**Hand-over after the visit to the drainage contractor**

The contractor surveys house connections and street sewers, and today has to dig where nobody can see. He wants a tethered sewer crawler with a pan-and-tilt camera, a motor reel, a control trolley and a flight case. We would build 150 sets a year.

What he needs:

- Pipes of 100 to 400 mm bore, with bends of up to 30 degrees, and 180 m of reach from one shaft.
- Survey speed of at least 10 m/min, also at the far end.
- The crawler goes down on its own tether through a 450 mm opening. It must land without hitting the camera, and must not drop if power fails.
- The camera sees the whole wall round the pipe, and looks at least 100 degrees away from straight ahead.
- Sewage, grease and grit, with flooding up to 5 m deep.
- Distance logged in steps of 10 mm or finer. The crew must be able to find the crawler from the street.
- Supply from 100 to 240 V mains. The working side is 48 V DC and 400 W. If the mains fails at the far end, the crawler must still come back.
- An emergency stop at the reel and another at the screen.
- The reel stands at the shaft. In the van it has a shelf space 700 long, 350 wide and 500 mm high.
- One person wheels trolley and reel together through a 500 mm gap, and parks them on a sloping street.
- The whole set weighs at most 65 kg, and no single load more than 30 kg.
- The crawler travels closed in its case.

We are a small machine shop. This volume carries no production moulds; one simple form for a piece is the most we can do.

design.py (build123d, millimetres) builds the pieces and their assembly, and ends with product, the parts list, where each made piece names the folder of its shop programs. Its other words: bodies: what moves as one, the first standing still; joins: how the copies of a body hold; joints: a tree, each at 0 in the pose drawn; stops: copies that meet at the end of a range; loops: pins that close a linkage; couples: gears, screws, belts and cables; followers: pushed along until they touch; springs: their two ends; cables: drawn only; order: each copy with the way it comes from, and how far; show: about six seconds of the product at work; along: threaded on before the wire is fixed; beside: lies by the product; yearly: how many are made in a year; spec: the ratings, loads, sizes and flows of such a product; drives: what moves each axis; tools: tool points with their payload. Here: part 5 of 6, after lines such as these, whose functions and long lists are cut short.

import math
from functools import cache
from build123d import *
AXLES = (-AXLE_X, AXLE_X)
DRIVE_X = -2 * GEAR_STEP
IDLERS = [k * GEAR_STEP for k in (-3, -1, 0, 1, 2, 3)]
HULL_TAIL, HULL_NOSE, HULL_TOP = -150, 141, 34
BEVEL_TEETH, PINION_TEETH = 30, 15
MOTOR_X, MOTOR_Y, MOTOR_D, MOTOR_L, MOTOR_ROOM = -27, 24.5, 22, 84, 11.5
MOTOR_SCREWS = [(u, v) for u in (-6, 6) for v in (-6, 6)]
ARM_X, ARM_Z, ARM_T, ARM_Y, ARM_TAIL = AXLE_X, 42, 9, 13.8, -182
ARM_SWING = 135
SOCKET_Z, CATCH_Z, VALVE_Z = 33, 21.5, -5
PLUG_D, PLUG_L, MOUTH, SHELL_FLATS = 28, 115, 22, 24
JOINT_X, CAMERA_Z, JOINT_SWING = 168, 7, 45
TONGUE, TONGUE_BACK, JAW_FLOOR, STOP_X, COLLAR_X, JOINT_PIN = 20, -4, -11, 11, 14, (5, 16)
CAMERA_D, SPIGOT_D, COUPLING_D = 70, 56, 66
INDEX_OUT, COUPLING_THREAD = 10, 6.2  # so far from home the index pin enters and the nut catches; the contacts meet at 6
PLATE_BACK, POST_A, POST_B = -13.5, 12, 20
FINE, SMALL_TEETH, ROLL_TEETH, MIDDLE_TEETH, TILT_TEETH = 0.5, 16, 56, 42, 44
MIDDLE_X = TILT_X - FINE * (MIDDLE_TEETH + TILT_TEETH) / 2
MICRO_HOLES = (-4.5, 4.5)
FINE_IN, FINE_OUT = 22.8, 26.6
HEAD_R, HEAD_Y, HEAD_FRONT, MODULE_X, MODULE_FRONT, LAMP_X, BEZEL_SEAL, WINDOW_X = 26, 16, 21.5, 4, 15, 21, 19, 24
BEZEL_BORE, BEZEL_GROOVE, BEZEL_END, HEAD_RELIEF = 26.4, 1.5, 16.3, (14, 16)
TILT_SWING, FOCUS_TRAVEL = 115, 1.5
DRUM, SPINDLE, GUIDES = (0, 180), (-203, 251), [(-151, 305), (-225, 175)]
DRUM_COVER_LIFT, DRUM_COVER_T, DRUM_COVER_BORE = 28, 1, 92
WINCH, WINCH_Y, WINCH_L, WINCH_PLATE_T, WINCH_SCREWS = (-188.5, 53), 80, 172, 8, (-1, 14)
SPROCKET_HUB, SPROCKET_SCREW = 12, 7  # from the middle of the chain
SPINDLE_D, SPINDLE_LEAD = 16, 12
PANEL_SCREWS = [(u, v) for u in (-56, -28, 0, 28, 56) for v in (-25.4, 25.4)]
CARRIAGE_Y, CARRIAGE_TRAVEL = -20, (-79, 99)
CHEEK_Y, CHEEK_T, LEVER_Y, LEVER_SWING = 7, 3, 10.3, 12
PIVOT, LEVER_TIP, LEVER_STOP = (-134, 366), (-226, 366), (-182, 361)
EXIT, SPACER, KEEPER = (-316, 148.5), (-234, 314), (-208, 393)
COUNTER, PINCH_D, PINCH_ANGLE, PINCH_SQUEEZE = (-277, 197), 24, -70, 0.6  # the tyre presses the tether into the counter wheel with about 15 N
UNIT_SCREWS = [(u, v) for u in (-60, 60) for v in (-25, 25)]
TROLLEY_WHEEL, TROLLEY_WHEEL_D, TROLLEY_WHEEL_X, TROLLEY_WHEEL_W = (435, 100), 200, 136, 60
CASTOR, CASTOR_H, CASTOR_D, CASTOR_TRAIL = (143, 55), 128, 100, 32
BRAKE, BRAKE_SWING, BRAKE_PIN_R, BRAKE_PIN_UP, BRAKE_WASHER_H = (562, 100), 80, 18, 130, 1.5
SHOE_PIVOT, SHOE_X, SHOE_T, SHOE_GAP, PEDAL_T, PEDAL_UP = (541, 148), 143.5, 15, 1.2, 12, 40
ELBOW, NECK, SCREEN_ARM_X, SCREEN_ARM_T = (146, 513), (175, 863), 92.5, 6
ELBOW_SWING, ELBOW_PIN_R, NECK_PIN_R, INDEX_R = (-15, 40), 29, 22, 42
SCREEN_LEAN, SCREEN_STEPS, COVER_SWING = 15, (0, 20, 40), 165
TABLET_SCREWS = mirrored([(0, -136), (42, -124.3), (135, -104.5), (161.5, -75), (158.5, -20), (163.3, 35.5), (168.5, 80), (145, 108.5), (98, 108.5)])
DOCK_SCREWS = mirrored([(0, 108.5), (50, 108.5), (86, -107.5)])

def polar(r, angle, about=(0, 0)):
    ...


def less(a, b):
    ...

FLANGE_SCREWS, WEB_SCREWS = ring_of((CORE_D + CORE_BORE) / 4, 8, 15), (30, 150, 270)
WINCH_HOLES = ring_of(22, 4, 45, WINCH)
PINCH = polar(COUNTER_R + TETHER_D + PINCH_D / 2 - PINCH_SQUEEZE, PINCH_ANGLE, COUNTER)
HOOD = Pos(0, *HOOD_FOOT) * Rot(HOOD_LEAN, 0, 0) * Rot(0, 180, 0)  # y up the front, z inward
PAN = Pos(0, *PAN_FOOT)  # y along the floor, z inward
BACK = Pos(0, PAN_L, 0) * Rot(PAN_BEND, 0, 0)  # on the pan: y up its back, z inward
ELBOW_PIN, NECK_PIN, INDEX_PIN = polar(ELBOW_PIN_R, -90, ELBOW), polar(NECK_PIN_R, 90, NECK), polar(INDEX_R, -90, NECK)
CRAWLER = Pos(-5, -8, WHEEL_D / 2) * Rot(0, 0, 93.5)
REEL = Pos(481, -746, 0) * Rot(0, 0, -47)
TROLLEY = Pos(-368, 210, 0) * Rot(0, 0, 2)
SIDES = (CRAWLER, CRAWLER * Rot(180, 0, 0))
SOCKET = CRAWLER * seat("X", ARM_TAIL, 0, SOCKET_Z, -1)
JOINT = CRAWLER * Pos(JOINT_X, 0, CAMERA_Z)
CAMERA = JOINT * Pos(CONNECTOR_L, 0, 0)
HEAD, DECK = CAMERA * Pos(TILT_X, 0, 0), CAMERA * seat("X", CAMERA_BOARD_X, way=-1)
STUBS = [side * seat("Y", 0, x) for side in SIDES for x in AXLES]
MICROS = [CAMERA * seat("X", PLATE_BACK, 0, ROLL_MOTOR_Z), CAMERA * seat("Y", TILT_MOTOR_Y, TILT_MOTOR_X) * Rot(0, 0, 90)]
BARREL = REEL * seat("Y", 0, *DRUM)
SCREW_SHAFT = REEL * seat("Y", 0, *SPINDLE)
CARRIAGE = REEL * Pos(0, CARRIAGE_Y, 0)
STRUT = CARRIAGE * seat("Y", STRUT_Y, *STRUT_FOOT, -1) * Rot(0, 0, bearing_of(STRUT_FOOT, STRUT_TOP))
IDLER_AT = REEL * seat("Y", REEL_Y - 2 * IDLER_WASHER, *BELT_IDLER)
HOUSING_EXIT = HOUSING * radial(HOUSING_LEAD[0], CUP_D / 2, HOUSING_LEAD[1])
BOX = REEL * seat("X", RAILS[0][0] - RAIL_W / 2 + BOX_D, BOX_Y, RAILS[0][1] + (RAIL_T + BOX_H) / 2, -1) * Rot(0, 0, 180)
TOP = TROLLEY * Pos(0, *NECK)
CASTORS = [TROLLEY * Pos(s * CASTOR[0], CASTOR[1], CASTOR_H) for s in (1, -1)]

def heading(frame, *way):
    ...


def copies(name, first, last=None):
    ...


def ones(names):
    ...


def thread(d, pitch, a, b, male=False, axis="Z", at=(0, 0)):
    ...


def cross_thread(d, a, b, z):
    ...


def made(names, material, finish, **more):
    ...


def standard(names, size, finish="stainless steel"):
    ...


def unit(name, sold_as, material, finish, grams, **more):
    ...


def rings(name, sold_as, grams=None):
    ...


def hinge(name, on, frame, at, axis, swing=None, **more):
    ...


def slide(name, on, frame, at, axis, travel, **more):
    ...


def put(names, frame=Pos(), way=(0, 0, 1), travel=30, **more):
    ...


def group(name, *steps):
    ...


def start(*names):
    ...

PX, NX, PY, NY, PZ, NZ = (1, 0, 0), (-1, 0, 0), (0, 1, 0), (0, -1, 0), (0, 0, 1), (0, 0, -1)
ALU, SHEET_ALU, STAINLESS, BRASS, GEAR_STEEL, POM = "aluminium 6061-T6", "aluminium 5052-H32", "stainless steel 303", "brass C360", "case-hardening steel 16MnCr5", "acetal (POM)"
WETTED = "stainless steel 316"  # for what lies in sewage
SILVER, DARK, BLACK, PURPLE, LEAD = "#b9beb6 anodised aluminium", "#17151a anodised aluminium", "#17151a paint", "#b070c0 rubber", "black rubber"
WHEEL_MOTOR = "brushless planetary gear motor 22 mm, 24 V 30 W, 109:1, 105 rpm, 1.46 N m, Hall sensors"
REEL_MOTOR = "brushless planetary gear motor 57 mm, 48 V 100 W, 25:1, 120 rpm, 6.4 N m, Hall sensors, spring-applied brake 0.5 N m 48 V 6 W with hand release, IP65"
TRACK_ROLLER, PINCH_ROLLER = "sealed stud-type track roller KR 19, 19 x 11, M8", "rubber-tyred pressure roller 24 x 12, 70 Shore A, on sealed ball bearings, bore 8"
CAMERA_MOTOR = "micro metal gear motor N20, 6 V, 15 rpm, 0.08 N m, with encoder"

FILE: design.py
MODULE_NAME = "colour camera module, 3 mm lens with stepper focus, balanced video output, 5 V 0.8 W"
SPINDLE_NAME = "self-reversing lead screw 16 x 12 with nut, 180 stroke"
SPARE_LEAD, GLAND_NAME = "PUR extension lead 6 mm, six poles, 10 m, coiled", "brass cable gland M12 x 1.5, cable 3 to 6.5 mm, IP68"
CASE, CASTOR_NAME, GAS_SPRING = "flight case 700 x 204 x 190 with four draw catches", "swivel castor 100 x 26, stem M10 x 20, 60 kg", "gas spring 3/8, 30 stroke, 112 long, 13 N, eyes 4"

# Set screws, and the screws of crawler, drum and carriage, are locked with medium threadlocker; the wheel screws are tightened with the torque wrench.
pieces = {
    **made("Near plate, Far plate, Handle, Cross bar, Rail, Winch plate, Bearing cup, Spindle cup, Cheek, Exit roller, Tip roller", ALU, SILVER),
    **made("Drum core, Drum web, Far web, Guard post, Control box, Slip ring housing, Counter wheel", ALU, DARK), **made("Drum flange", ALU, "#3c3b43 anodised aluminium"), **made("Lever plate", ALU, "#6c146e anodised aluminium"), **made("Reel panel, Guard plate, Drum cover, Far cover", SHEET_ALU, DARK),
    **made("Guide rod, Drum shaft, Cheek pin, Lever pin, Sheave spacer, Tip spacer, Tether anchor", STAINLESS, "stainless steel"), **made("Guide bush", POM, "black plastic"), **made("Belt guard", "ABS", "black plastic"),
    **made("Reel board, Crawler board, Camera board", "FR4", "green plastic"), **made("Lamp board", "FR4", "white plastic"),
    **standard("Bar screw, Wheel screw", "ISO10642 M6x20"), **standard("Rod screw", "ISO10642 M5x16"), **standard("Rail screw", "ISO10642 M4x16"), **standard("Cup screw, Holder screw", "ISO10642 M4x12"),
    **standard("Torque screw", "ISO10642 M4x25"), **standard("Spindle cup screw", "ISO10642 M3x12"), **standard("Web screw", "ISO10642 M5x20"), **standard("Flange screw", "ISO10642 M4x10"), **standard("Clamp screw, Earth screw", "ISO7380 M4x12"),
    **standard("Hub screw", "ISO4026 M4x6"), **standard("Winch plate screw", "ISO4762 M4x16"), **standard("Reel motor screw", "ISO10642 M4x14"), **standard("Reel board screw", "ISO7380 M3x5"),
    **standard("Guard stud", "STUD M3x10"), **standard("Post screw, Cheek screw, Lever screw, Tablet screw, Cover screw, Panel screw, Clip screw", "ISO7380 M3x8"), **standard("Far plate screw", "ISO7380 M5x6"), **standard("Sensor nut", "ISO4035 M4x0.5"),
    **rings("Drum bearing", "BEARING 6902"), **rings("Spindle bearing", "BEARING 688"), **rings("Hull bearing", "BEARING 688"), **rings("Axle bearing", "BEARING 6800"), **rings("Pinion bearing", "BEARING 6800"),
    **rings("Roll bearing", "crossed roller bearing CRBH 208, 20 x 36 x 8, whole rings, 2.4 kN and 34 N m static", 40), **rings("Tilt bearing", "open ball bearing MR128, 8 x 12 x 2.5", 0.8),
    **unit("Winch washer", "thick washer DIN 7349 M4", "stainless steel", "stainless steel", 1.2), **unit("Tether bush", "NBR cable sealing bush 5.5 x 11 x 8", "rubber NBR", LEAD, 0.5),
    **unit("Drum key", "parallel key DIN 6885 A 6 x 6 x 63", "steel", "steel", 17), **unit("Motor key", "parallel key DIN 6885 A 4 x 4 x 20", "steel", "steel", 2.4), **unit("Axle key", "parallel key DIN 6885 B 3 x 3 x 7", "steel", "steel", 0.5),
    **unit("Tether", "aramid-reinforced camera cable 5.5 mm with sliding PUR jacket, friction at most 0.3 on wet concrete, 2 x 1.5 mm2 and two twisted pairs, 200 m", "TPU", PURPLE, 9500),
    **unit("Spare lead", SPARE_LEAD, "TPU", "#7f62c4 rubber", 400), **unit("Spare plug", SPARE_LEAD, "brass", "nickel", 25),
    **unit("Drum wave washer", "wave spring washer for bearing 6001, 27.6 x 23 x 0.3, 40 N", "spring steel", "steel", 0.43, flexible=True),
    **unit("Spindle wave washer", "wave spring washer for bearing 625, 15.6 x 12.8 x 0.2, 20 N", "spring steel", "steel", 0.1, flexible=True),
    **unit("Cheek grommet", "grommet 3 x 7 for a 3 mm panel", "rubber NBR", LEAD, 0.3), **unit("Lead clip", "nylon cable clip for 3 mm, M3", "PA6", "black plastic", 0.3),
    **unit("Box O-ring", "NBR O-ring, cord 1.5, 324 round", "rubber NBR", LEAD, 0.7), **unit("Brake resistor", "thick-film plate resistor 47 ohm 50 W, 30 x 20 x 3.5", "ceramic", "white plastic", 6),
    **unit("Motor gland", GLAND_NAME, "brass", "nickel", 9, threads=[thread(12, 1.5, 0, -6, True)]),
    **unit("Drum slip ring stator", "through-bore slip ring 20 x 54, 6 ways, 5 A", "aluminium", BLACK, 110),
    **unit("Drum slip ring rotor", "through-bore slip ring 20 x 54, 6 ways, 5 A", "aluminium", BLACK, 50, threads=cross_thread(4, -10, -18, 32)),
    **unit("Drum sprocket", "sprocket 05B-1, 54 teeth, hub 40, bore 20 with keyway, zinc plated", "steel", "zinc steel", 380, threads=cross_thread(4, -10, -20, SPROCKET_SCREW)),
    **unit("Layering pulley", "timing pulley HTD 3M, 40 teeth, 9 mm belt, bore 20 with keyway", "aluminium", "aluminium", 26, threads=cross_thread(4, -10, -17.5, 4.5)),
    **unit("Motor sprocket", "sprocket 05B-1, 18 teeth, hub 30, bore 12 with keyway, zinc plated", "steel", "zinc steel", 78, threads=cross_thread(4, -6, -15, SPROCKET_SCREW)),
    **unit("Spindle pulley", "timing pulley HTD 3M, 80 teeth, 9 mm belt, bore 10", "aluminium", "aluminium", 150, threads=cross_thread(4, 5, 12, -6)),
    **unit("Drive chain", "roller chain 05B-1, simplex, 94 pitches with connecting link, nickel plated, breaks at 4.4 kN", "steel", "nickel", 135), **unit("Layering belt", "timing belt HTD 3M, 9 wide, endless, 615 long", "rubber", LEAD, 12),
    **unit("Belt idler", TRACK_ROLLER, "steel", "steel", 13), **unit("Belt idler stud", TRACK_ROLLER, "steel", "steel", 16, threads=[thread(8, 1.25, 10, 20, True)]), **standard("Belt idler washer", "ISO7089 M8"),
    **standard("Belt idler nut", "ISO4032 M8"), **standard("Jack screw", "ISO4026 M4x20"), **standard("Jack nut", "ISO4032 M4"), **unit("Brake release", REEL_MOTOR, "steel", "zinc steel", 20),
    **unit("Crank plug", "blanking grommet 12 for a 3 mm panel", "rubber NBR", LEAD, 0.8), **unit("Housing grommet", "sealing grommet 4 x 8 for a 2.5 mm panel, IP67", "rubber NBR", LEAD, 0.4),
    **unit("Drum seal", "V-ring seal VA-85, NBR, for 83 to 88, fitted 9 wide", "rubber NBR", LEAD, 11),
    **rings("Sheave bearing", "sealed stainless ball bearing 688-2RS, 8 x 16 x 5", 3.6), **unit("Sheave shim", "bearing spacer ring 8 x 10.5 x 0.5", "stainless steel", "stainless steel", 0.14),
    **unit("Pinch roller", PINCH_ROLLER, "rubber NBR", LEAD, 9), **unit("Pinch roller sleeve", PINCH_ROLLER, "stainless steel", "stainless steel", 5),
    **unit("Lever shim", "shim ring DIN 988 8 x 14 x 0.25, or the thickness that leaves 0.1 of side play", "stainless steel", "stainless steel", 0.2),
    **unit("Keeper pin", "stainless slotted spring pin 2.5 x 26, ISO 8752", "spring steel", "stainless steel", 0.6),
    **unit("Reel motor", REEL_MOTOR, "steel", BLACK, 2200, threads=[thread(4, 0.7, 0, -8, at=less(p, WINCH)) for p in WINCH_HOLES]), **unit("Reel motor shaft", REEL_MOTOR, "steel", "steel", 40),
    **unit("Spindle", SPINDLE_NAME, "stainless steel", "stainless steel", 330), **unit("Spindle nut", SPINDLE_NAME, "bronze", "bronze", 85),
    **unit("Sensor", "inductive sensor M4 x 0.5, 22 long, 1 mm on any metal, 10 to 30 V, NPN", "stainless steel", "stainless steel", 3, threads=[thread(4, 0.5, 0, 22, True)]),
    **unit("Lever sensor", "analogue inductive sensor M4 x 0.5, 22 long, 0 to 1 mm on any metal, 12 to 30 V, 0 to 10 V out", "stainless steel", "stainless steel", 3, threads=[thread(4, 0.5, 0, 22, True)]),
    **unit("Gas spring case", GAS_SPRING, "steel", BLACK, 14), **unit("Gas spring rod", GAS_SPRING, "steel", "steel", 6),
    **unit("Foot stud", "shoulder screw 4 x 10, short thread M3 x 3", "stainless steel", "stainless steel", 2, threads=[thread(3, 0.5, 0, -3, True)]),
    **unit("Top stud", "shoulder screw 4 x 6, short thread M3 x 3", "stainless steel", "stainless steel", 1.6, threads=[thread(3, 0.5, 0, -3, True)]),
    **unit("Drum cover post", "hexagon standoff M3 x 28, male and female", "aluminium", "aluminium", 2, threads=[thread(3, 0.5, 0, -6, True), thread(3, 0.5, DRUM_COVER_LIFT, DRUM_COVER_LIFT - 6)]),
    **unit("Emergency stop", "compact emergency stop button 22 mm, 34 deep, 30 mm head, one break contact 60 V DC 10 A, IP67 with potted lead", "PA6", "red plastic", 35, threads=[thread(22, 1, 0, 12, True)]),
    **unit("Stop nut", "panel nut M22 x 1", "PA6", "black plastic", 2, threads=[thread(22, 1, 0, 4)]),
    **unit("Lead socket", "keyed M12 power socket, six poles, 8 A, bush M20 x 1, IP67 with panel seal", "brass", "nickel", 22, threads=[thread(20, 1, 0, 14, True), thread(12, 1, -3, 8)]),
    **unit("Socket nut", "panel nut M20 x 1", "brass", "nickel", 5, threads=[thread(20, 1, 0, 3)]), **unit("Lead plug", "keyed M12 power plug, six poles, 8 A", "brass", "nickel", 35, threads=[thread(12, 1, -3, 7, True)]),

    **made("Hull, Side cover, Top cover", BRASS, "nickel"), **made("Motor bracket, Tilt idler, Roll gear, Tilt gear, Backing ring", BRASS, "brass"),
    **made("Idler, Drive gear, Axle gear", GEAR_STEEL, "hardened steel"), **made("Idler pin, Drive pin, Plunger", "phosphor bronze", "bronze"),
    **made("Axle, Wheel hub, Valve cap, Clevis, Gland ring, Entry plug, Nose plug, Tilt shaft, Trunnion", WETTED, "stainless steel"), **made("Grit wheel", WETTED, "#6b675f paint"), **made("Tyre", "rubber NBR", "#2c2b33 rubber"), **made("Stop ring, Bumper", "rubber EPDM", LEAD),
    **made("Cable arm", WETTED, "stainless steel", threads=[thread(16, 1, ARM_TAIL, ARM_TAIL + 9.1, axis="X", at=(0, SOCKET_Z))]),
    **made("Socket shell", WETTED, "stainless steel", threads=[thread(16, 1, -8, -2, True), thread(22, 1, MOUTH - 8.2, MOUTH, True)]),
    **made("Plug nose", WETTED, "stainless steel", threads=[thread(16, 1, MOUTH + 9.5, MOUTH + 17, True)]), **made("Plug nut", BRASS, "nickel", threads=[thread(22, 1, MOUTH - 7, MOUTH)]),
    **made("Plug sleeve", WETTED, "stainless steel", threads=[thread(16, 1, MOUTH + 7.5, MOUTH + 18.5)]), **made("Centring spring", "stainless steel 304", "stainless steel"), **made("Connector", BRASS, "nickel"),
    **made("Coupling nut", ALU, "aluminium", threads=[thread(COUPLING_D, 1, -1, COUPLING_THREAD)]), **made("Camera base", ALU, "aluminium", threads=[thread(COUPLING_D, 1, 0, COUPLING_THREAD, True, "X")]),
    **made("Head", ALU, "aluminium", threads=[thread(26, 0.75, HEAD_RELIEF[1], BEZEL_SEAL, axis="X")]), **made("Bezel", ALU, "aluminium", threads=[thread(26, 0.75, BEZEL_END, BEZEL_SEAL, True)]),
    **made("Motor plate, Camera cap, Fork, Fork cover, Lamp carrier", ALU, "aluminium"), **made("Lens hood", ALU, DARK),
    **unit("Bevel wheel", "straight bevel gear, module 1, 30 teeth, bore 14, hardened", "hardened steel", "hardened steel", 16),
    **unit("Bevel pinion", "straight bevel gear, module 1, 15 teeth, D bore 5, hub 10 k5, hardened", "hardened steel", "hardened steel", 9),
    **unit("Wheel motor", WHEEL_MOTOR, "steel", BLACK, 185, threads=[thread(2, 0.4, 0, -4, at=p) for p in MOTOR_SCREWS]), **unit("Wheel motor shaft", WHEEL_MOTOR, "steel", "steel", 4),
    **standard("Key pin", "ISO2338 3x6"), **standard("Bracket screw", "ISO4762 M2x8"), **standard("Side screw", "ISO4762 M3x8"),
    **standard("Side dowel, Wheel pin, Tilt idler pin", "ISO2338 3x8"), **standard("Crawler board screw", "ISO4762 M2x6"), **standard("Top screw", "ISO10642 M3x8"), **standard("Arm pin", "ISO2338 5x14"),
    **standard("Clevis screw", "ISO4762 M3x16"), **standard("Motor screw, Plate screw, Fork screw", "ISO10642 M2x6"),
    **standard("Camera motor screw, Module screw", "ISO4762 M1.6x5"), **standard("Slip ring screw", "ISO4762 M2x4"), **standard("Cap screw", "ISO10642 M2.5x6"),
    **standard("Camera O-ring", "ORING 52x2", LEAD), **standard("Tilt O-ring", "ORING 8x1.5", LEAD), **standard("Bezel O-ring", "ORING 24.5x1", LEAD), **standard("Plug O-ring, Port O-ring", "ORING 12x1", LEAD),
    **unit("Side O-ring", "NBR O-ring, cord 1.5, 565 round", "rubber NBR", LEAD, 1.2), **unit("Top O-ring", "NBR O-ring, cord 1.5, 574 round", "rubber NBR", LEAD, 1.2),
    **unit("Tablet O-ring", "NBR O-ring, cord 1.5, 1050 round", "rubber NBR", LEAD, 2.2),
    **unit("Fork O-ring", "NBR O-ring, cord 1, 156 round", "rubber NBR", LEAD, 0.15), **unit("Cable seal", "NBR cable sealing bush 3 x 8.8 x 3", "rubber NBR", LEAD, 0.2),
    **unit("Rotor bush", "NBR grommet bush 7 x 14 x 3", "rubber NBR", LEAD, 0.4), **unit("Axle seal", "rotary pressure seal 12 x 22 x 7 with dust lip, NBR", "rubber NBR", LEAD, 4), **unit("Camera seal", "rotary pressure seal 22 x 30 x 4 with dust lip, NBR", "rubber NBR", LEAD, 2.5),
    **unit("Axle shim", "support washer 10 x 13 x 1", "steel", "steel", 0.4), **unit("Axle circlip", "external circlip DIN 471 10 x 1", "spring steel", "blackened steel", 0.4, flexible=True),
    **unit("Snap ring", "internal snap ring for a 36 bore, 1 thick", "spring steel", "blackened steel", 1.9, flexible=True),
    **unit("Roll circlip", "shaft circlip DIN 471 20 x 1.2, groove 19 x 1.3", "spring steel", "blackened steel", 1.3, flexible=True), **unit("Tilt circlip", "external circlip DIN 471 6 x 0.7", "spring steel", "blackened steel", 0.1, flexible=True),
    **unit("Roll clutch spring", "wave spring washer 24.6 x 20.4 x 0.4, four waves, 2.1 free, 120 N at 1.5", "spring steel", "steel", 0.5, flexible=True),
    **unit("Tilt clutch spring", "disc spring DIN 2093 12 x 6.2 x 0.5, 0.85 free, 240 N at 0.68", "spring steel", "blackened steel", 0.3, flexible=True),
    **unit("Home switch", "potted Hall sensor 3 x 5, 3 to 24 V, open drain, switches at 10 mT", "PBT", "black plastic", 0.1), **unit("Home magnet", "samarium-cobalt disc magnet 4 x 2", "steel", "nickel", 0.2),
    **unit("Joint pin", "stainless pull dowel 5 m6 x 16 with M3 thread, DIN 7979 D", "stainless steel", "stainless steel", 2.1),
    **unit("Index pin", "hardened dowel pin 2.5 m6 x 18, stainless steel C1, ISO 8734", "hardened steel", "stainless steel", 0.7),
    **unit("Entry shim", "shim ring DIN 988 14 x 20 x 1", "steel", "steel", 1.2), **unit("Entry circlip", "external circlip DIN 471 14 x 1", "spring steel", "blackened steel", 0.7, flexible=True),
    **unit("Plunger liner", "polymer plain bush 22 x 25 x 15 for use under water", "POM", "grey plastic", 2.4),
    **unit("Entry gland", "miniature brass cable gland M6 x 0.75 with O-ring, cable 2 to 3.2 mm, IP68 to 10 bar", "brass", "nickel", 3.5, threads=[thread(6, 0.75, 0, -3.6, True)]),
    **unit("Float screw", "shoulder screw 3 x 1.5, short thread M2 x 2", "stainless steel", "stainless steel", 0.5, threads=[thread(2, 0.4, 0, -2, True)]),
    **unit("Locating coil", "potted ferrite transmitter coil, 512 and 640 Hz, 0.5 W", "ferrite", "copper", 9),
    **unit("Bulk capacitor", "electrolytic capacitor 100 uF 63 V, 10 x 12.5", "aluminium", "blue plastic", 1.6),
    **unit("Valve ring", "flat sealing ring DIN 7603 8 x 12 x 1, copper, for M8", "copper", "copper", 0.54),
    **unit("Air valve", "tyre-type filling valve M8 x 1", "brass", "brass", 7, threads=[thread(8, 1, -9, 0, True), thread(8, 1, 3, 11, True)]),
    **unit("Catch body", "press-fit ball plunger 6 x 7, 6 to 12 N", "stainless steel", "stainless steel", 0.6), **unit("Catch ball", "press-fit ball plunger 6 x 7, 6 to 12 N", "hardened steel", "steel", 0.5),
    **unit("Socket insert", "glass-sealed contact insert with keyway, six poles, 5 A, 14 mm", "PBT", "black plastic", 3), **unit("Plug insert", "contact insert with keyway, six poles, 5 A, 10 mm", "PBT", "black plastic", 2),
    **unit("Socket seal", "NBR cable sealing bush 3 x 11.2 x 6", "rubber NBR", LEAD, 0.5), **unit("Plug seal", "NBR cable sealing bush 5.5 x 11 x 8", "rubber NBR", LEAD, 0.5),
    **unit("Grommet", "sealing grommet 4 x 8 for a 2 mm panel", "rubber NBR", LEAD, 0.4), **unit("Bend sleeve", "cable bend protector sleeve 10 x 75", "TPU", "#d9cfcf rubber", 5),
    **unit("Camera socket", "keyed round socket with pegged flange, six poles, 2 A, 13 mm, vented", "PBT", "black plastic", 3), **unit("Camera plug", "keyed round plug with float-mount flange, six poles, 2 A, 10 mm", "PBT", "black plastic", 2),
    **unit("Camera motor", CAMERA_MOTOR, "steel", "zinc steel", 11, threads=[thread(1.6, 0.35, 0, -2.2, at=(u, 0)) for u in MICRO_HOLES]), **unit("Camera motor shaft", CAMERA_MOTOR, "steel", "steel", 0.6),
    **unit("Camera pinion", "motor pinion, module 0.5, 16 teeth, 3 mm D bore", "steel", "steel", 1.3),
    **unit("Camera slip ring stator", "capsule slip ring 12.5 mm, 18 ways, 2 A", "PBT", "black plastic", 7), **unit("Camera slip ring rotor", "capsule slip ring 12.5 mm, 18 ways, 2 A", "PBT", "black plastic", 2),
    **unit("Short post", "hexagon standoff M2.5 x 12, male and female", "brass", "nickel", 1.5, threads=[thread(2.5, 0.45, 0, -3, True), thread(2.5, 0.45, POST_A, POST_A - 6)]),
    **unit("Long post", "hexagon standoff M2.5 x 20, male and female", "brass", "nickel", 2.8, threads=[thread(2.5, 0.45, 0, -6, True), thread(2.5, 0.45, POST_B, POST_B - 6)]),
    **unit("Camera module", MODULE_NAME, "PC", "black plastic", 6), **unit("Lens", MODULE_NAME, "glass", "black plastic", 1.5),
    **unit("Window", "sapphire window 9 x 2", "glass", "clear", 0.5), **unit("Lamp window", "sapphire ring window 22 x 10.5 x 2", "glass", "clear", 2.3),

    **made("Side frame, Square bar, Front bar, Beam, Beam end, Outrigger, Trolley axle, Wheel spacer, Brake pedal, Brake shoe, Brake collar, Screen arm, Clamp disc, Tablet back, Cover arm, Horn", ALU, SILVER),
    **made("Tablet shell", ALU, "#a9b89c anodised aluminium"), **made("Hanger", SHEET_ALU, SILVER), **made("Hood, Pan, Cover, Holder", SHEET_ALU, DARK), **made("Holder cheek, Hanger clamp, Top clamp", ALU, DARK),
    **made("Front glass", "acrylic", "#141612 plastic"), **made("Brake shaft, Shoe rod, Pivot bar", STAINLESS, "stainless steel"), **made("Friction disc, Brake cam, Shoe spacer", POM, "black plastic"),
    **made("Socket guard", POM, "black plastic", threads=[thread(22, 1, 21, 30)]), **made("Side gasket", "foam", LEAD),
    **standard("Frame screw, Horn screw", "ISO7380 M5x16"), **standard("Hood screw", "ISO10642 M3x10"), **standard("Pan screw", "ISO7380 M3x10"), **standard("Unit screw, Guard screw, Drum cover screw, Far cover screw", "ISO7380 M3x6"),
    **standard("Beam screw", "ISO4762 M8x45"), **standard("Outrigger screw, Hanger screw", "ISO7380 M6x16"), **standard("Axle screw", "ISO7380 M8x16"),
    **{name: entry for pin, length in (("Brake pin", 16), ("Elbow pin", 10), ("Neck pin", 30))
       for name, entry in unit(pin, f"hardened dowel pin 5 m6 x {length}, stainless steel C1, ISO 8734", "hardened steel", "stainless steel", round(0.153 * length, 1)).items()},
    **unit("Cross pin", "stainless slotted spring pin 4 x 24, ISO 8752", "spring steel", "steel", 1.4),
    **unit("Carriage bolt", "carriage bolt M8 x 45, DIN 603, class 4.6, zinc plated", "steel", "zinc steel", 22, threads=[thread(8, 1.25, -45, -23, True)]),
    **standard("Elbow bolt", "ISO7380 M8x25"), **standard("Pivot washer", "ISO7089 M8"),
    **standard("Lock nut", "ISO7040 M8"), **standard("Wing nut", "DIN315 M8", "blackened steel"), **standard("Dock screw, Box screw", "ISO7380 M3x12"), **standard("Hanger set screw", "ISO4026 M6x6"),
    **standard("Cover foot", "FOOT 12x3", "grey rubber"), **standard("Cover rivet", "RIVET 4x2", "aluminium"), **standard("Stem screw", "ISO4026 M8x20"), **standard("Guard O-ring", "ORING 54.5x1.5", LEAD),
    **unit("Brake washer", "stainless wave spring washer 24 x 13 x 0.3, 2 free, 100 N at 1.5", "spring steel", "stainless steel", 0.8, flexible=True),
    **unit("Axle washer", "large washer ISO 7093 M8", "stainless steel", "stainless steel", 6), **unit("Friction washer", "aramid friction lining washer 8.4 x 44 x 0.5", "fibre", "#4a4238 plastic", 1),
    **{name: {**entry, "threads": [thread(3, 0.5, 0, 6, at=p) for p in UNIT_SCREWS]} for name, entry in {
        **unit("Mains supply", "potted IP67 power supply cooled through its base, 100 to 240 V in, 24 V 300 W, fused, 136 x 87 x 40", "aluminium", "aluminium", 550),
        **unit("Battery", "lithium-ion battery 16.5 V 7.5 Ah with 40 A protection and thermistor, in a hard case with four M3 inserts", "ABS", "blue plastic", 900),
        **unit("Power unit", "charger with 48 V 400 W and 19 V converters, 40 A battery relay, 48 V contactor with stop loop, 8 A fuse, network bridge and isolated video input", "aluminium", BLACK, 420)}.items()},
    **unit("Mains inlet", "IP67 mains inlet with screw cap and panel seal, two poles and earth, 250 V 10 A, bush M27 x 1.5", "PA6", "black plastic", 35, threads=[thread(27, 1.5, 0, 12, True)]),
    **unit("Inlet nut", "panel nut M27 x 1.5", "PA6", "black plastic", 2, threads=[thread(27, 1.5, 0, 5)]), **standard("Earth nut", "ISO4032 M4"),
    **unit("Main switch", "latching push switch for the battery relay's coil, 36 V 20 A, bush M20 x 1, IP67 with panel seal", "PA6", "black plastic", 15, threads=[thread(20, 1, 0, 14, True)]),
    **unit("Switch nut", "panel nut M20 x 1", "brass", "nickel", 5, threads=[thread(20, 1, 0, 3)]),
    **unit("Earth terminal", "insulated ring lug M4 for 1.5 to 2.5 mm2", "copper", "tin", 0.8), **unit("Hood strip", "self-adhesive EPDM foam strip 10 x 7", "foam", LEAD, 2),
    **unit("Gland", GLAND_NAME, "brass", "nickel", 9, threads=[thread(12, 1.5, 0, -6, True)]),
    **unit("Toothed washer", "serrated lock washer DIN 6798 A M4", "stainless steel", "stainless steel", 0.1), **unit("Gland nut", "hex lock nut M12x1.5, 15 across flats, 2.8 high", "brass", "nickel", 2, threads=[thread(12, 1.5, 0, 2.8)]),
    **unit("Castor stem", CASTOR_NAME, "steel", BLACK, 70, threads=[thread(10, 1.5, 0, 20, True)]), **unit("Castor fork", CASTOR_NAME, "PA6", "black plastic", 110), **unit("Castor wheel", CASTOR_NAME, "rubber", LEAD, 130),
    **unit("Trolley wheel", "twin-tyred wheel 200 x 60, plain bore 20, 100 kg", "rubber", "#74777f rubber", 650),
    **unit("Clamping lever", "tapped clamping lever M8, lever 78 mm, zinc", "zinc", BLACK, 100, threads=[thread(8, 1.25, 0, 15)]),

    **unit("Index plunger body", "short index plunger M10 x 1 for 6 mm plate, pin 5, travel 6", "stainless steel", "stainless steel", 11, threads=[thread(10, 1, 0, 6, True)]), **unit("Index plunger pin", "short index plunger M10 x 1 for 6 mm plate, pin 5, travel 6", "stainless steel", BLACK, 9),
    **unit("Display", "open-frame touch computer 12.7 inch with own battery and radio, 19 V 20 W", "glass", "#59625f plastic", 850),
    **unit("Button", "push button 12 mm, IP67 with panel seal, 24 V 0.2 A", "PA6", "black plastic", 5, threads=[thread(12, 0.75, 0, -15, True)]),
    **unit("Console stop", "latching mushroom stop button 12 mm, flat 28 mm head, one break contact 24 V 1 A, IP67 with panel seal", "PA6", "black plastic", 12, threads=[thread(12, 0.75, 0, -17, True)]),
    **unit("Clamp lock", "push lock 10 mm with knurled press-fit shank", "zinc", "chrome", 7),
    **unit("Joystick", "two-step joystick with ball grip, 12 mm bush, IP67 with panel seal, 5 V", "PA6", "#2d2a38 plastic", 70, threads=[thread(12, 0.75, 0, -17, True)]),
    **unit("Button nut", "panel nut M12 x 0.75", "brass", "nickel", 1, threads=[thread(12, 0.75, 0, 2.5)]),

    **unit("Lid catch", CASE, "steel", "zinc steel", 38), **unit("Lid hook", CASE, "steel", "zinc steel", 9),
    **unit("Case tray", CASE, "aluminium", "aluminium", 1100), **unit("Case lining", CASE, "foam", "#3b3a45 rubber", 120), **unit("Case corner", CASE, "steel", "zinc steel", 45),
    **unit("Case strap", CASE, "fabric", LEAD, 25), **unit("Side strap", CASE, "fabric", LEAD, 12), **unit("Lid edging", CASE, "aluminium", "aluminium", 620), **unit("Lid panels", CASE, "plywood", "#2f3033 plastic", 1450),
    **unit("Handle plate", CASE, "steel", "zinc steel", 90), **unit("Strap plate", CASE, "steel", "zinc steel", 25), **unit("Lid handle", CASE, "rubber", LEAD, 45), **unit("Torque wrench", "preset click torque wrench, 1/4 inch, 10 N m", "steel", "chrome", 300),
    **made("Foam insert", "foam", "#45434f rubber"), **made("Camera guard", POM, "white plastic"),
}

bodies = {"reel": [], "crawler": [], "arm": ones("Cable arm, Socket shell, Socket insert, Socket seal, Plug nose, Plug O-ring, Plug insert, Plug seal, Plug nut, Plug sleeve, Bend sleeve") + ["Cable seal-2", *copies("Key pin", 2)],
          "catch": ones("Catch ball"), "plunger": ones("Plunger, Centring spring")}
joints = [slide("crawler", "reel", CRAWLER, (0, 0, 0), PX, (0, 600), loose=True)]  # it drives and steers freely on its wheels, as far as its 200 m tether reaches
couples, joins, drives, order = [], [], [], []

for s, (name, side) in enumerate(zip(("left", "right"), SIDES)):
    idler_names = copies("Idler", 6 * s + 1, 6 * s + 6)
    axle_names = [f"{name} rear wheel", f"{name} front wheel"]
    train = [(axle_names[0], f"Axle gear-{2 * s + 1}", AXLES[0]), *((f"{name} idler {k + 1}", idler_names[k], x) for k, x in enumerate(IDLERS)), (f"{name} drive gear", f"Drive gear-{s + 1}", DRIVE_X),
             (axle_names[1], f"Axle gear-{2 * s + 2}", AXLES[1])]
    train.sort(key=lambda gear: gear[2])
    for body, gear, x in train:
        bodies[body] = [gear]
        joints.append(hinge(body, "crawler", CRAWLER, (x, (1 - 2 * s) * 10, 0), PY))
    couples += [{"follows": b[0], "drive": a[0], "ratio": -1, "between": [b[1], a[1]]} for a, b in zip(train, train[1:])]
    bodies[f"{name} drive gear"].append(f"Bevel wheel-{s + 1}")
    bodies[f"{name} motor"] = [f"Wheel motor shaft-{s + 1}", f"Bevel pinion-{s + 1}", *copies("Pinion bearing inner", 2 * s + 1, 2 * s + 2)]
    joints.append(hinge(f"{name} motor", "crawler", side, (MOTOR_X, MOTOR_Y, 0), PX))
    couples.append({"follows": f"{name} motor", "drive": f"{name} drive gear", "ratio": (1 - 2 * s) * BEVEL_TEETH / PINION_TEETH, "between": [f"Bevel pinion-{s + 1}", f"Bevel wheel-{s + 1}"]})
    drives.append({"joint": axle_names[0], "by": [f"Wheel motor-{s + 1}", f"Wheel motor shaft-{s + 1}"], "rated": 2.57, "peak": 3.86, "speed": 315})
    joins += [[f"Bevel wheel-{s + 1}", f"Drive gear-{s + 1}", "press"], [f"Drive pin-{s + 1}", "Hull-1", "press"], *([pin, "Hull-1", "press"] for pin in copies("Idler pin", 6 * s + 1, 6 * s + 6)),
              *([pin, "Hull-1", "press"] for pin in copies("Side dowel", 2 * s + 1, 2 * s + 2))]
    for k, body in enumerate(axle_names, 2 * s + 1):
        bodies[body] += [f"{piece}-{k}" for piece in ("Axle", "Axle shim", "Axle key", "Axle circlip", "Wheel hub", "Tyre", "Wheel screw", "Hull bearing inner", "Axle bearing inner")] + copies("Wheel pin", 2 * k - 1, 2 * k)
        joins += [[f"Tyre-{k}", f"Wheel hub-{k}", "overmould"], [f"Hull bearing outer-{k}", "Hull-1", "press"], [f"Axle bearing outer-{k}", f"Side cover-{s + 1}", "press"],
                  [f"Axle seal-{k}", f"Side cover-{s + 1}", "press"], *([pin, f"Axle-{k}", "press"] for pin in copies("Wheel pin", 2 * k - 1, 2 * k)),
                  [f"Pinion bearing outer-{k}", f"Motor bracket-{s + 1}", "press"], [f"Pinion bearing inner-{k}", f"Bevel pinion-{s + 1}", "press"]]

bodies["crawler"] = [*ones("Hull, Crawler board, Locating coil, Bulk capacitor, Top O-ring, Top cover, Valve ring, Air valve, Valve cap, Catch body, Clevis, Entry plug, Entry shim, Entry circlip, Entry gland, Nose plug, Cable seal, Gland ring, Plunger liner"), *(copy for name, count in (
    ("Hull bearing outer", 4), ("Idler pin", 12), ("Drive pin", 2), ("Wheel motor", 2), ("Motor bracket", 2), ("Motor screw", 8), ("Bracket screw", 8), ("Side cover", 2), ("Side O-ring", 2), ("Side dowel", 4),
    ("Side screw", 28), ("Axle bearing outer", 4), ("Axle seal", 4), ("Crawler board screw", 3), ("Top screw", 16), ("Pinion bearing outer", 4), ("Port O-ring", 2), ("Arm pin", 2), ("Clevis screw", 4), ("Joint pin", 2)) for copy in copies(name, count))]
several = lambda counts: [copy for name, count in counts.items() for copy in copies(name, count)]
sheaves = {"counter": "Counter wheel-1", "exit roller": "Exit roller-1", "guide wheel": "Counter wheel-2", "tip roller": "Tip roller-1"}  # the wheel on the lever's pivot only guides
bodies |= {
    "spring joint": ones("Connector, Stop ring, Camera socket, Index pin, Coupling nut, Camera base, Camera O-ring, Camera seal, Snap ring, Motor plate, Camera motor, Camera slip ring stator, Camera board, Camera cap, Camera plug")
    + ["Cable seal-3", "Roll bearing outer-1", "Home switch-1"] + several({"Float screw": 2, "Plate screw": 3, "Camera motor screw": 2, "Slip ring screw": 2, "Short post": 2, "Long post": 2, "Cap screw": 2}),
    "roll": ones("Fork, Roll bearing inner, Roll gear, Roll clutch spring, Roll circlip, Home magnet, Camera slip ring rotor, Rotor bush, Tilt idler pin") + ["Home switch-2", "Camera motor-2", *copies("Camera motor screw", 3, 4)]
    + several({"Backing ring": 2, "Fork cover": 2, "Fork O-ring": 2, "Fork screw": 12, "Tilt bearing outer": 2, "Tilt O-ring": 2}),
    "roll motor": ones("Camera motor shaft, Camera pinion"), "tilt motor": ["Camera motor shaft-2", "Camera pinion-2"], "tilt idler": ones("Tilt idler"), "focus": ones("Lens"),
    "tilt": ones("Head, Tilt shaft, Tilt gear, Tilt clutch spring, Tilt circlip, Trunnion, Camera module, Lamp carrier, Lamp board, Bezel, Bezel O-ring, Lamp window, Lens hood, Window")
    + ["Home magnet-2"] + several({"Tilt bearing inner": 2, "Module screw": 2}),
    "drum": ones("Drum shaft, Drum key, Drum core, Drum web, Far web, Far cover, Drum cover, Tether, Tether bush, Tether anchor, Drum slip ring rotor, Drum sprocket, Layering pulley")
    + several({"Drum bearing inner": 2, "Web screw": 6, "Drum flange": 2, "Flange screw": 16, "Hub screw": 3, "Drum cover post": 6, "Drum cover screw": 6, "Far cover screw": 6}),
    "reel motor": ones("Reel motor shaft, Motor key, Motor sprocket") + ["Hub screw-4"], "spindle": ones("Spindle, Spindle pulley") + ["Hub screw-5", *copies("Spindle bearing inner", 2)],
    "carriage": ones("Spindle nut, Foot stud, Pinch roller sleeve")
    + several({"Cheek": 2, "Guide bush": 2, "Cheek pin": 4, "Cheek screw": 8, "Cheek grommet": 4, "Sensor": 2, "Sensor nut": 2, "Sheave bearing inner": 4, "Sheave shim": 4, "Sheave spacer": 3}),
    "lever": ones("Lever sensor, Top stud, Keeper pin, Tip spacer") + ["Sensor nut-3", *several({"Lever plate": 2, "Lever pin": 3, "Lever shim": 4, "Lever screw": 6}), *copies("Sheave bearing inner", 5, 8), *copies("Sheave shim", 5, 8)],
    **{body: [wheel, *copies("Sheave bearing outer", 2 * k + 1, 2 * k + 2)] for k, (body, wheel) in enumerate(sheaves.items())},
    "pinch roller": ones("Pinch roller"), "belt idler": ones("Belt idler"), "gas spring": ones("Gas spring case"), "gas spring rod": ones("Gas spring rod"),
    "screen arm": ones("Pivot bar, Wing nut, Index plunger body, Carriage bolt, Clamping lever") + ["Lock nut-2", *copies("Pivot washer", 2, 4), *several({"Screen arm": 2, "Elbow pin": 2, "Neck pin": 2, "Friction disc": 2})],
    "index": ones("Index plunger pin"),
    "screen": ones("Holder, Top clamp, Tablet shell, Tablet O-ring, Display, Joystick, Console stop, Clamp lock, Tablet back, Grommet")
    + several({"Holder cheek": 2, "Holder screw": 4, "Clamp screw": 2, "Button": 4, "Button nut": 6, "Tablet screw": len(TABLET_SCREWS), "Dock screw": len(DOCK_SCREWS), "Bumper": 4}),
    "cover": ones("Cover") + several({"Cover arm": 2, "Cover screw": 4, "Cover rivet": 4, "Cover foot": 2}),
    "brake": ones("Brake shaft") + several({"Brake pedal": 2, "Brake cam": 2, "Brake collar": 2, "Cross pin": 6, "Brake pin": 2}), "shoes": ["Shoe rod-1", *copies("Brake shoe", 2), *copies("Cross pin", 7, 8)],
}
in_reel = lambda p, y=0: (p[0], y, p[1])
joints += [
    hinge("arm", "crawler", CRAWLER, (ARM_X, 0, ARM_Z), PY, (0, ARM_SWING), holds_by="hand"),  # the catch holds it down; once freed, it is raised by the tether and falls back by its weight
    slide("catch", "crawler", CRAWLER, (HULL_TAIL, 0, CATCH_Z), PX, (0, 1.2)),
    hinge("spring joint", "crawler", JOINT, (0, 0, 0), PZ, (-JOINT_SWING, JOINT_SWING)),
    slide("plunger", "crawler", JOINT, (TONGUE_BACK - 6, 0, 0), NX, (0, 6)),
    hinge("roll", "spring joint", CAMERA, (3, 0, 0), PX), hinge("roll motor", "spring joint", MICROS[0], (0, 0, 0), PZ),
    hinge("tilt", "roll", HEAD, (0, 0, 0), PY, (-TILT_SWING, TILT_SWING)), hinge("tilt idler", "roll", CAMERA, (MIDDLE_X, FINE_IN, 0), PY), hinge("tilt motor", "roll", MICROS[1], (0, 0, 0), PZ),
    slide("focus", "tilt", HEAD, (LAMP_X, 0, 0), PX, (0, FOCUS_TRAVEL)),
    hinge("drum", "reel", REEL, in_reel(DRUM), NY), hinge("reel motor", "reel", REEL, in_reel(WINCH, WINCH_Y), NY), hinge("spindle", "reel", REEL, in_reel(SPINDLE), NY),
    slide("carriage", "reel", CARRIAGE, in_reel(GUIDES[0]), PY, CARRIAGE_TRAVEL),
    hinge("lever", "carriage", CARRIAGE, in_reel(PIVOT), NY, (0, LEVER_SWING), holds_by=["Gas spring case-1", "Gas spring rod-1"]),  # no setting: the spring lifts it, 5 N of tether pull lower it
    *(hinge(wheel, on, CARRIAGE, in_reel(centre), way) for wheel, on, centre, way in (
        ("guide wheel", "lever", PIVOT, NY), ("tip roller", "lever", LEVER_TIP, NY), ("counter", "carriage", COUNTER, PY), ("pinch roller", "carriage", PINCH, NY), ("exit roller", "carriage", EXIT, NY))),
    hinge("belt idler", "reel", IDLER_AT, (0, 0, -6), PZ),
    hinge("gas spring", "carriage", STRUT, (0, 0, 0), PZ), slide("gas spring rod", "gas spring", STRUT, (56, 0, 0), NX, (0, 10)),
    hinge("screen arm", "reel", TROLLEY, (0, *ELBOW), NX, ELBOW_SWING, holds_by=["Friction washer-2", "Screen arm-2"]),
    slide("index", "screen arm", TROLLEY, (SCREEN_ARM_X + 10, *INDEX_PIN), PX, (0, 6)),
    hinge("screen", "screen arm", TOP, (0, 0, 0), NX, (0, SCREEN_STEPS[-1]), after={"index": 6}, holds_by=["Index plunger pin-1", "Holder cheek-1"]),
    hinge("cover", "screen arm", TOP, (0, 0, 0), PX, (0, COVER_SWING), holds_by=["Friction disc-2", "Cover arm-2"]),
    hinge("brake", "reel", TROLLEY, (0, *BRAKE), NX, (0, BRAKE_SWING), holds_by=["Brake washer-1", "Brake collar-1"]), hinge("shoes", "reel", TROLLEY, (0, *SHOE_PIVOT), NX),
]
for k, (name, s) in enumerate((("right", 1), ("left", -1)), 1):
    bodies |= {f"{name} trolley wheel": [f"Trolley wheel-{k}"], f"{name} castor": [f"Castor fork-{k}"], f"{name} castor wheel": [f"Castor wheel-{k}"]}
    joints += [hinge(f"{name} trolley wheel", "reel", TROLLEY, (s * (TROLLEY_WHEEL_X + TROLLEY_WHEEL_W / 2), *TROLLEY_WHEEL), PX), hinge(f"{name} castor", "reel", CASTORS[k - 1], (0, 0, -12), PZ),
               hinge(f"{name} castor wheel", f"{name} castor", CASTORS[k - 1], (0, -CASTOR_TRAIL, CASTOR_D / 2 - CASTOR_H), PX)]
couples += [
    {"follows": "roll motor", "drive": "roll", "ratio": -ROLL_TEETH / SMALL_TEETH, "between": ["Camera pinion-1", "Roll gear-1"]},
    {"follows": "tilt idler", "drive": "tilt", "ratio": -TILT_TEETH / MIDDLE_TEETH, "between": ["Tilt idler-1", "Tilt gear-1"]},
    {"follows": "tilt motor", "drive": "tilt idler", "ratio": -MIDDLE_TEETH / SMALL_TEETH, "between": ["Camera pinion-2", "Tilt idler-1"]},
    {"follows": "reel motor", "drive": "drum", "between": ["Motor sprocket-1", "Drum sprocket-1"], "belt": "Drive chain-1"},  # 250 N with the crawler hanging, 436 at the peak and 545 where the brake slips
    {"follows": "spindle", "drive": "drum", "between": ["Spindle pulley-1", "Layering pulley-1"], "belt": "Layering belt-1"},
    {"follows": "carriage", "drive": "spindle", "ratio": SPINDLE_LEAD / 360, "between": ["Spindle nut-1", "Spindle-1"], "unit": True},  # one stroke: the spindle turns the nut back at each end
]
drives += [
    {"joint": "roll", "by": ["Camera motor-1", "Camera motor shaft-1"], "rated": 0.25, "peak": 0.4, "speed": 21},  # the peaks are where the clutches slip
    {"joint": "tilt", "by": ["Camera motor-2", "Camera motor shaft-2"], "rated": 0.18, "peak": 0.3, "speed": 27},
    {"joint": "focus", "by": ["Camera module-1", "Lens-1"], "rated": 1, "peak": 1.5, "speed": 1},
    {"joint": "drum", "by": ["Reel motor-1", "Reel motor shaft-1"], "rated": 18, "peak": 30, "speed": 240, "brake": True},
]
joined = lambda how, *pairs: [[a if "-" in a[-3:] else f"{a}-1", b if "-" in b[-3:] else f"{b}-1", how] for a, b in pairs]
joins += joined("press", ("Catch body", "Hull"), ("Cable seal-1", "Nose plug"), ("Cable seal-2", "Cable arm"), ("Cable seal-3", "Connector"), ("Socket seal", "Socket shell"), ("Plug seal", "Plug nose"),
                ("Index pin", "Connector"), ("Camera seal", "Camera base"), ("Grommet", "Tablet back"), ("Tilt idler pin", "Fork"), ("Tilt shaft", "Head"),
                ("Key pin-1", "Socket shell"), ("Key pin-2", "Plug nose"), ("Plunger liner", "Clevis"), ("Roll bearing outer", "Camera base"), ("Roll bearing inner", "Fork"),
                ("Trunnion", "Head"), ("Rotor bush", "Fork"), ("Rotor bush", "Camera slip ring rotor"), *(pair for k in (1, 2) for pair in (
                    (f"Arm pin-{k}", "Top cover"), (f"Joint pin-{k}", "Clevis"), (f"Tilt bearing outer-{k}", "Fork"),
                    (f"Drum bearing inner-{k}", "Drum shaft"), (f"Spindle bearing inner-{k}", "Spindle"), (f"Brake pin-{k}", f"Brake collar-{k}"), (f"Elbow pin-{k}", f"Screen arm-{k}"),
                    (f"Neck pin-{k}", f"Screen arm-{k}"))))
joins += joined("glue", ("Locating coil", "Hull"), ("Bulk capacitor", "Hull"), ("Bend sleeve", "Plug sleeve"), ("Stop ring", "Connector"), ("Front glass", "Hood"), ("Display", "Tablet shell"), ("Foam insert", "Case lining"),
                *((copy, "Tablet shell") for copy in copies("Bumper", 4)), *((copy, "Cover") for copy in copies("Cover foot", 2)), *((copy, "Hood") for copy in copies("Hood strip", 2)))
joins += joined("glue", ("Socket insert", "Socket shell"), ("Plug insert", "Plug nose"), ("Camera socket", "Connector"), ("Lamp window", "Bezel"), ("Lens hood", "Lamp window"), ("Window", "Lens hood"),
                ("Home switch-1", "Camera base"), ("Home switch-2", "Fork"), ("Home magnet-1", "Fork"), ("Home magnet-2", "Head"))  # potted in epoxy
joins += joined("glue", ("Lamp board", "Lamp carrier"), ("Lamp carrier", "Head"), ("Brake resistor", "Reel panel"))  # heat-conducting, insulating epoxy
joins += joined("press", *((copy, "Guard plate") for copy in copies("Guard stud", 3)), *((copy, "Cheek") for copy in copies("Cheek grommet", 4)), ("Tether bush", "Drum web"), ("Clamp lock", "Top clamp"),
                ("Crank plug", "Bearing cup"), ("Housing grommet", "Slip ring housing"), ("Drum seal", "Slip ring housing"), ("Keeper pin", "Lever plate-1"), ("Keeper pin", "Lever plate-2"),
                *((ring, wheel) for body, wheel in sheaves.items() for ring in bodies[body][1:]))
joins += joined("press", *((f"Cross pin-{k}", other) for k, lever in enumerate(several({"Brake collar": 2, "Brake cam": 2, "Brake pedal": 2, "Brake shoe": 2}), 1)
                           for other in (lever, "Shoe rod" if "shoe" in lever else "Brake shaft")))
joins += joined("glue", *((f"Camera pinion-{k}", f"Camera motor shaft-{k}") for k in (1, 2)))  # retaining compound; the flat carries the torque
joins += joined("glue", ("Tether anchor", "Drum core"), *((f"Side gasket-{k}", f"Side frame-{k}") for k in (1, 2)))
joins += joined("rests", *((copy, "Case lining") for copy in ones("Camera guard, Torque wrench") + copies("Grit wheel", 4) + copies("Socket guard", 2)), *((copy, "Horn") for copy in copies("Spare lead", 3)))

# The reel is stacked on its near plate
both = lambda name, k: [f"{name} outer-{k}", f"{name} inner-{k}"]
plate_screws = lambda first: copies("Bar screw", 1 + 4 * first, 4 + 4 * first) + copies("Rod screw", 1 + 2 * first, 2 + 2 * first) + copies("Rail screw", 1 + 4 * first, 4 + 6 * first)
order += [
    start("Near plate-1"), put("Spindle cup", REEL, PY), put(copies("Spindle cup screw", 4), REEL, NY),
    group("winch", start("Winch plate-1"), put("Reel motor, Reel motor shaft, Brake release", REEL, NY, 50), put(copies("Reel motor screw", 4), REEL, PY), put("Motor key", REEL, PX, 10),
          put(["Rail-1"]), put(["Rail-2"], way=NZ), *(put(copies(name, k, k + 1), way=way) for k, way in ((1, PZ), (3, NZ)) for name in ("Winch washer", "Winch plate screw")), put("Jack screw", REEL, NX), put("Jack nut", REEL, NX),
          group("control box", start("Control box-1"), put("Reel board", BOX, PZ, 45), put(copies("Reel board screw", 4) + ["Box O-ring-1"], BOX, PZ, 45),
                put(["Motor gland-1", "Gland-2"], BOX, PX), put(copies("Gland", 3, 4), BOX, NX),
                group("panel", start("Reel panel-1"), put("Lead socket", BOX, PZ), put("Socket nut, Brake resistor", BOX, NZ)), put("@panel", BOX, PZ), put(copies("Panel screw", len(PANEL_SCREWS)), BOX, PZ)),
          put("@control box"), put(copies("Box screw", 4), way=NZ)),
    put("@winch", REEL, PY, 300),
    group("drum", start("Drum shaft-1"), put("Drum key", BARREL, PX), put(["Drum web-1"], REEL, NY, 70), put("Far web", REEL, PY, 90), put(["Tether bush-1"], REEL, NY),
          put("Drum slip ring stator, Drum slip ring rotor", REEL, NY, 60), put(["Hub screw-1"], BARREL, NX, 110), put("Drum core", REEL, PY, 260), put(both("Drum bearing", 1), REEL, NY),
          {"put": ["Tether anchor-1"], "path": [[run * v for v in heading(BARREL, *way)] for run, way in ((34, NX), (140, PZ))]},
          put("Far cover", REEL, PY, 80), put(copies("Far cover screw", 6), REEL, PY),
          group("housing", start("Slip ring housing-1"), put("Housing grommet", HOUSING_EXIT), put("Drum seal", REEL, PY)), put("@housing", REEL, NY, 60),
          put(copies("Drum cover post", 6), REEL, NY, 50), put("Drum cover", REEL, NY), put(copies("Drum cover screw", 6), REEL, NY),
          *(put(copies("Web screw", 2 * k + 1, 2 * k + 2), BARREL, (*polar(1, a), 0)) for k, a in enumerate(WEB_SCREWS)),
          put(["Drum flange-1"], REEL, NY), put(["Drum flange-2"], REEL, PY, 60), put(copies("Flange screw", 8), REEL, NY), put(copies("Flange screw", 9, 16), REEL, PY),
          {"put": ["Tether-1"], "in_place": "wound"}),
    put("@drum", REEL, PY, 300), put(copies("Cup screw", 5) + ["Torque screw-1"], REEL, NY),
    group("carriage", start("Cheek-2"), put(copies("Guide bush", 2) + copies("Cheek pin", 4) + ["Spindle nut-1", "Spindle-1"], REEL, PY, 200), put(copies("Cheek screw", 5, 8), REEL, NY),
          group("lever", start("Lever plate-2"), put(copies("Lever pin", 3), REEL, PY), put(copies("Lever screw", 4, 6), REEL, NY), put(copies("Lever shim", 3, 4), REEL, PY)),
          put("@lever", REEL, NY), put(copies("Sheave shim", 8)[1::2], REEL, PY),
          *(step for k, (body, wheel) in enumerate(sheaves.items()) for step in (
              group(body, start(wheel), put(both("Sheave bearing", 2 * k + 1), REEL, PY), put([f"Sheave spacer-{k + 1}" if k < 3 else "Tip spacer-1"], REEL, NY), put(both("Sheave bearing", 2 * k + 2), REEL, NY)),
              put(f"@{body}", REEL, PY))),
          put(copies("Sheave shim", 8)[::2], REEL, PY), put("Pinch roller, Pinch roller sleeve", REEL, PY),
          group("cheek", start("Cheek-1"), put(copies("Cheek grommet", 4), REEL, NY)), put("@cheek", REEL, PY, 200),
          put(copies("Cheek screw", 4), REEL, PY), put(copies("Lever shim", 2), REEL, PY), put(["Lever plate-1"], REEL, PY), put(copies("Lever screw", 3) + copies("Sensor", 2) + ones("Lever sensor, Keeper pin"), REEL, PY),
          put(copies("Sensor nut", 3), REEL, PY), put("Gas spring case, Gas spring rod", REEL, NY), put("Foot stud, Top stud", REEL, NY), put(both("Spindle bearing", 1), REEL, NY)),
    put("@carriage", REEL, PY, 300), put(["Handle-1", *copies("Cross bar", 3), *copies("Guide rod", 2)], REEL, PY, 300), put(plate_screws(1), REEL, NY),
    group("guard plate", start("Guard plate-1"), put(copies("Guard stud", 3), REEL, NY), put(copies("Guard post", 3), REEL, PY)), put("@guard plate", REEL, PY, 60),
    put("Drum sprocket, Motor sprocket, Spindle pulley", REEL, PY, 50), put("Layering pulley", REEL, PY, 40),
    put(copies("Hub screw", 2, 3), BARREL, NX, 45), put(["Hub screw-4"], REEL, NX, 12), put(["Hub screw-5"], SCREW_SHAFT, PX, 20),
    {"put": ["Drive chain-1"], "in_place": "wound"}, {"put": ["Layering belt-1"], "in_place": "wound"},  # the chain is closed by its connecting link; the belt goes on together with its larger pulley
    put(both("Drum bearing", 2), REEL, PY), put(both("Spindle bearing", 2), REEL, PY),
    group("far side", start("Far plate-1"), put(["Bearing cup-1", "Spindle cup-2"], REEL, PY), put("Crank plug", REEL, PY), put(copies("Cup screw", 6, 8) + copies("Spindle cup screw", 5, 8), REEL, NY),
          put("Emergency stop", REEL, PY, 50), put("Stop nut, Drum wave washer, Spindle wave washer, Lead clip", REEL, NY, 40), put("Clip screw, Far plate screw", REEL, NY),
          put("Belt guard", REEL, NY), put(copies("Guard screw", 3), REEL, NY, 45), *(put([f"Belt idler washer-{k}"], REEL, way, 45) for k, way in ((2, NY), (1, NY), (3, PY))),
          put("Belt idler, Belt idler stud", REEL, NY, 55), put("Belt idler nut", REEL, PY)),
    put("@far side", REEL, PY, 45), put(plate_screws(0) + copies("Post screw", 3), REEL, PY),
    put("Lead plug", REEL, NX),
]

# The crawler is built outward from its hull. Its leads come finished and tested, with what is strung on them; their plugs go in by the lead way and the two ports
steps = [start("Hull-1"), put("Catch body, Catch ball, Valve ring", CRAWLER, NX), put("Air valve", CRAWLER, NX), put("Valve cap", CRAWLER, NX),
         group("nose plug", start("Nose plug-1"), put(["Port O-ring-2"], CRAWLER, NX), put("Cable seal", CRAWLER, PX)), put("@nose plug", CRAWLER, PX)]
for s, side in enumerate(SIDES):
    n, stubs = s + 1, (2 * s + 1, 2 * s + 2)
    pair = lambda name: [f"{name}-{k}" for k in stubs]
    steps += [
        *(put(both("Hull bearing", k), side, PY) for k in stubs), put(pair("Side dowel"), side, PY),
        *(put([f"Idler-{6 * s + k}" for k in ks], side, PY) for ks in ((1, 2, 4, 6), (3, 5))),
        group(f"drive gear {n}", start(f"Drive gear-{n}"), put([f"Bevel wheel-{n}"], side, PY)), put(f"@drive gear {n}", side, PY),
        put([f"Drive pin-{n}", *copies("Idler pin", 6 * s + 1, 6 * s + 6)], side, PY), put([f"Side O-ring-{n}"], side, PY),
        group(f"side {n}", start(f"Side cover-{n}"), *(put(both("Axle bearing", k), side, NY) for k in stubs), put(pair("Axle seal"), side, PY), put(pair("Axle"), side, PY, 40),
              put(copies("Wheel pin", 4 * s + 1, 4 * s + 4), side, PY), put(pair("Axle shim"), side, NY), put(pair("Axle key"), side, PX, 8), put(pair("Axle gear"), side, NY), put(pair("Axle circlip"), side, NY),
              group(f"motor {n}", start(f"Motor bracket-{n}"), put([f"Wheel motor-{n}", f"Wheel motor shaft-{n}"], side, PX), put(copies("Motor screw", 4 * s + 1, 4 * s + 4), side, NX),
                    group(f"pinion {n}", start(f"Bevel pinion-{n}"), *(put(both("Pinion bearing", k), side, PX) for k in stubs)),  # pressed on by their inner rings, with the pinion on the anvil
                    put(f"@pinion {n}", side, NX)),  # pressed in by the outer rings, through a sleeve that clears the teeth
              put(f"@motor {n}", side, NY), put(copies("Bracket screw", 4 * s + 1, 4 * s + 4), side, NY)),
        put(f"@side {n}", side, PY, 40), put(copies("Side screw", 14 * s + 1, 14 * s + 14), side, PY),
    ]
steps += [
    put("Crawler board, Locating coil, Bulk capacitor, Top O-ring"), put(copies("Crawler board screw", 3)),
    group("top", start("Top cover-1"), group("entry", start("Entry plug-1"), put("Port O-ring", way=NZ), put("Entry gland", way=NZ)), put("@entry"), put("Entry shim", way=NZ), put("Entry circlip", way=NZ)), put("@top"), put(copies("Top screw", 16)),
    group("arm", start("Cable arm-1"), put(["Cable seal-2"], CRAWLER, NX), put("Socket shell", CRAWLER, NX), put("Socket seal", CRAWLER, NX, 40), put("Key pin", SOCKET, PX), put("Socket insert", CRAWLER, NX)),
    put("@arm", CRAWLER, NX, 290), put(["Arm pin-1"], CRAWLER, PY), put(["Arm pin-2"], CRAWLER, NY),
    put("Gland ring", JOINT, PX), group("clevis", start("Clevis-1"), put("Plunger liner", JOINT, NX)),
    put("@clevis", JOINT, PX), put(copies("Clevis screw", 4), JOINT, PX, 50), put("Centring spring", JOINT, PX, 50), put("Plunger", JOINT, PX, 50),
    group("connector", start("Connector-1"), put("Coupling nut", JOINT, NX, 100), put("Stop ring", JOINT, NX), put(["Cable seal-3"], JOINT, PX, 70), put("Camera socket, Index pin", JOINT, PX, 70)),
    put("@connector", JOINT, PX), put(["Joint pin-1"]), put(["Joint pin-2"], way=NZ),
    group("camera", start("Camera base-1"), put("Camera seal", CAMERA, PX), put(both("Roll bearing", 1), CAMERA, NX), put("Snap ring, Camera O-ring, Home switch", CAMERA, NX),
          group("fork", start("Fork-1"), put("Home magnet", CAMERA, NX), put(["Home switch-2"], CAMERA, NY),
                put(["Camera motor-2", "Camera motor shaft-2"], CAMERA, NY, 60), put(copies("Camera motor screw", 3, 4) + ["Tilt idler pin-1"], CAMERA, PY),
                group("head", start("Head-1"), put("Camera module, Lens", HEAD, PX), put(copies("Module screw", 2), HEAD, PX), put("Lamp carrier", HEAD, PX), put("Lamp board", HEAD, PX), put(["Home magnet-2"], HEAD, NY),
                      group("bezel", start("Bezel-1"), put("Bezel O-ring", HEAD, NX), put("Lamp window", HEAD, PX), put("Lens hood", HEAD, NX), put("Window", HEAD, PX)), put("@bezel", HEAD, PX)),
                group("tilt clutch", start("Tilt shaft-1"), *(put(name, CAMERA, PY) for name in ("Tilt gear", "Tilt clutch spring", "Tilt circlip"))),
                put("@head", CAMERA, PX, 50), *(step for k, way, shaft in ((1, PY, "@tilt clutch"), (2, NY, "Trunnion")) for step in (
                    put([f"Tilt O-ring-{k}"], CAMERA, way), put([f"Backing ring-{k}"], CAMERA, way), put(both("Tilt bearing", k), CAMERA, way), put(shaft, CAMERA, way))),
                put(["Camera pinion-2"], CAMERA, PY), put("Tilt idler", CAMERA, PY), *(step for k, way in ((1, PY), (2, NY)) for step in (
                    put([f"Fork O-ring-{k}"], CAMERA, way), put([f"Fork cover-{k}"], CAMERA, way), put(copies("Fork screw", 6 * k - 5, 6 * k), CAMERA, way)))),
          put("@fork", CAMERA, PX), put("Roll gear, Rotor bush", CAMERA, NX), put("Roll clutch spring", CAMERA, NX), put("Roll circlip", CAMERA, NX),
          group("motor plate", start("Motor plate-1"), put("Camera motor, Camera motor shaft", CAMERA, NX), put(copies("Camera motor screw", 2), CAMERA, PX), put("Camera pinion", CAMERA, PX),
                put("Camera slip ring stator, Camera slip ring rotor", CAMERA, NX), put(copies("Slip ring screw", 2), CAMERA, NX)),
          put("@motor plate", CAMERA, NX), put(copies("Plate screw", 3) + copies("Short post", 2), CAMERA, NX, 45), put("Camera board", CAMERA, NX), put(copies("Long post", 2), CAMERA, NX),
          group("cap", start("Camera cap-1"), put("Camera plug", CAMERA, PX, 50), put(copies("Float screw", 2), CAMERA, PX, 50)), put("@cap", CAMERA, NX, 45), put(copies("Cap screw", 2), CAMERA, NX)),
    put("@camera", CAMERA, PX, 75),
    *(step for k, stub in enumerate(STUBS, 1) for step in (
        group(f"wheel {k}", start(f"Wheel hub-{k}"), put([f"Tyre-{k}"], stub, PZ)), put(f"@wheel {k}", stub, PZ), put([f"Wheel screw-{k}"], stub, PZ))),  # each tyre comes vulcanised on its hub
    group("plug", start("Plug nose-1"), put(["Key pin-2"], SOCKET, PX), put("Plug insert, Plug O-ring", SOCKET, NZ), put("Plug seal", SOCKET, PZ),
          put("Plug nut", SOCKET, PZ), put("Plug sleeve", SOCKET, PZ), put("Bend sleeve", SOCKET, PZ)), put("@plug", SOCKET, PZ),
]
order += [group("crawler", *steps), put("@crawler", travel=120)]

# The trolley is built between its frames
ways, lid = ((1, PX), (2, NX)), ones("Lid edging, Lid panels, Lid handle") + copies("Case corner", 5, 8) + copies("Handle plate", 2) + copies("Strap plate", 2) + copies("Lid hook", 4)
order += [group(
    "trolley", start("Side frame-2"), put(["Outrigger-2"], TROLLEY, NX), put(copies("Outrigger screw", 3, 4), TROLLEY, PX), put(["Side gasket-2"], TROLLEY, PX),
    group("pan", start("Pan-1"), put(["Mains inlet-1", "Main switch-1", "Lead socket-2", "Earth screw-1", "Gland-1"], TROLLEY * PAN * BACK, NZ),
          *(put(names, TROLLEY * PAN * BACK, PZ, 25) for names in (["Socket nut-2"], "Inlet nut", "Switch nut", "Gland nut", "Toothed washer", "Earth nut", "Earth terminal", ["Earth nut-2"])),
          put(copies("Square bar", 3, 5) + ones("Mains supply, Battery, Power unit"), TROLLEY, PX, 220), put(copies("Pan screw", 4) + copies("Unit screw", 8), way=NZ),
          put(copies("Pan screw", 5, 6) + copies("Unit screw", 9, 12), TROLLEY * PAN * BACK, NZ)),
    group("hood", start("Hood-1"), put(copies("Square bar", 2), TROLLEY, PX, 220), put(copies("Hood screw", 4), TROLLEY * HOOD, NZ), put("Front glass", TROLLEY * HOOD, NZ),
          put(copies("Hood strip", 2), TROLLEY, PX, 220)),
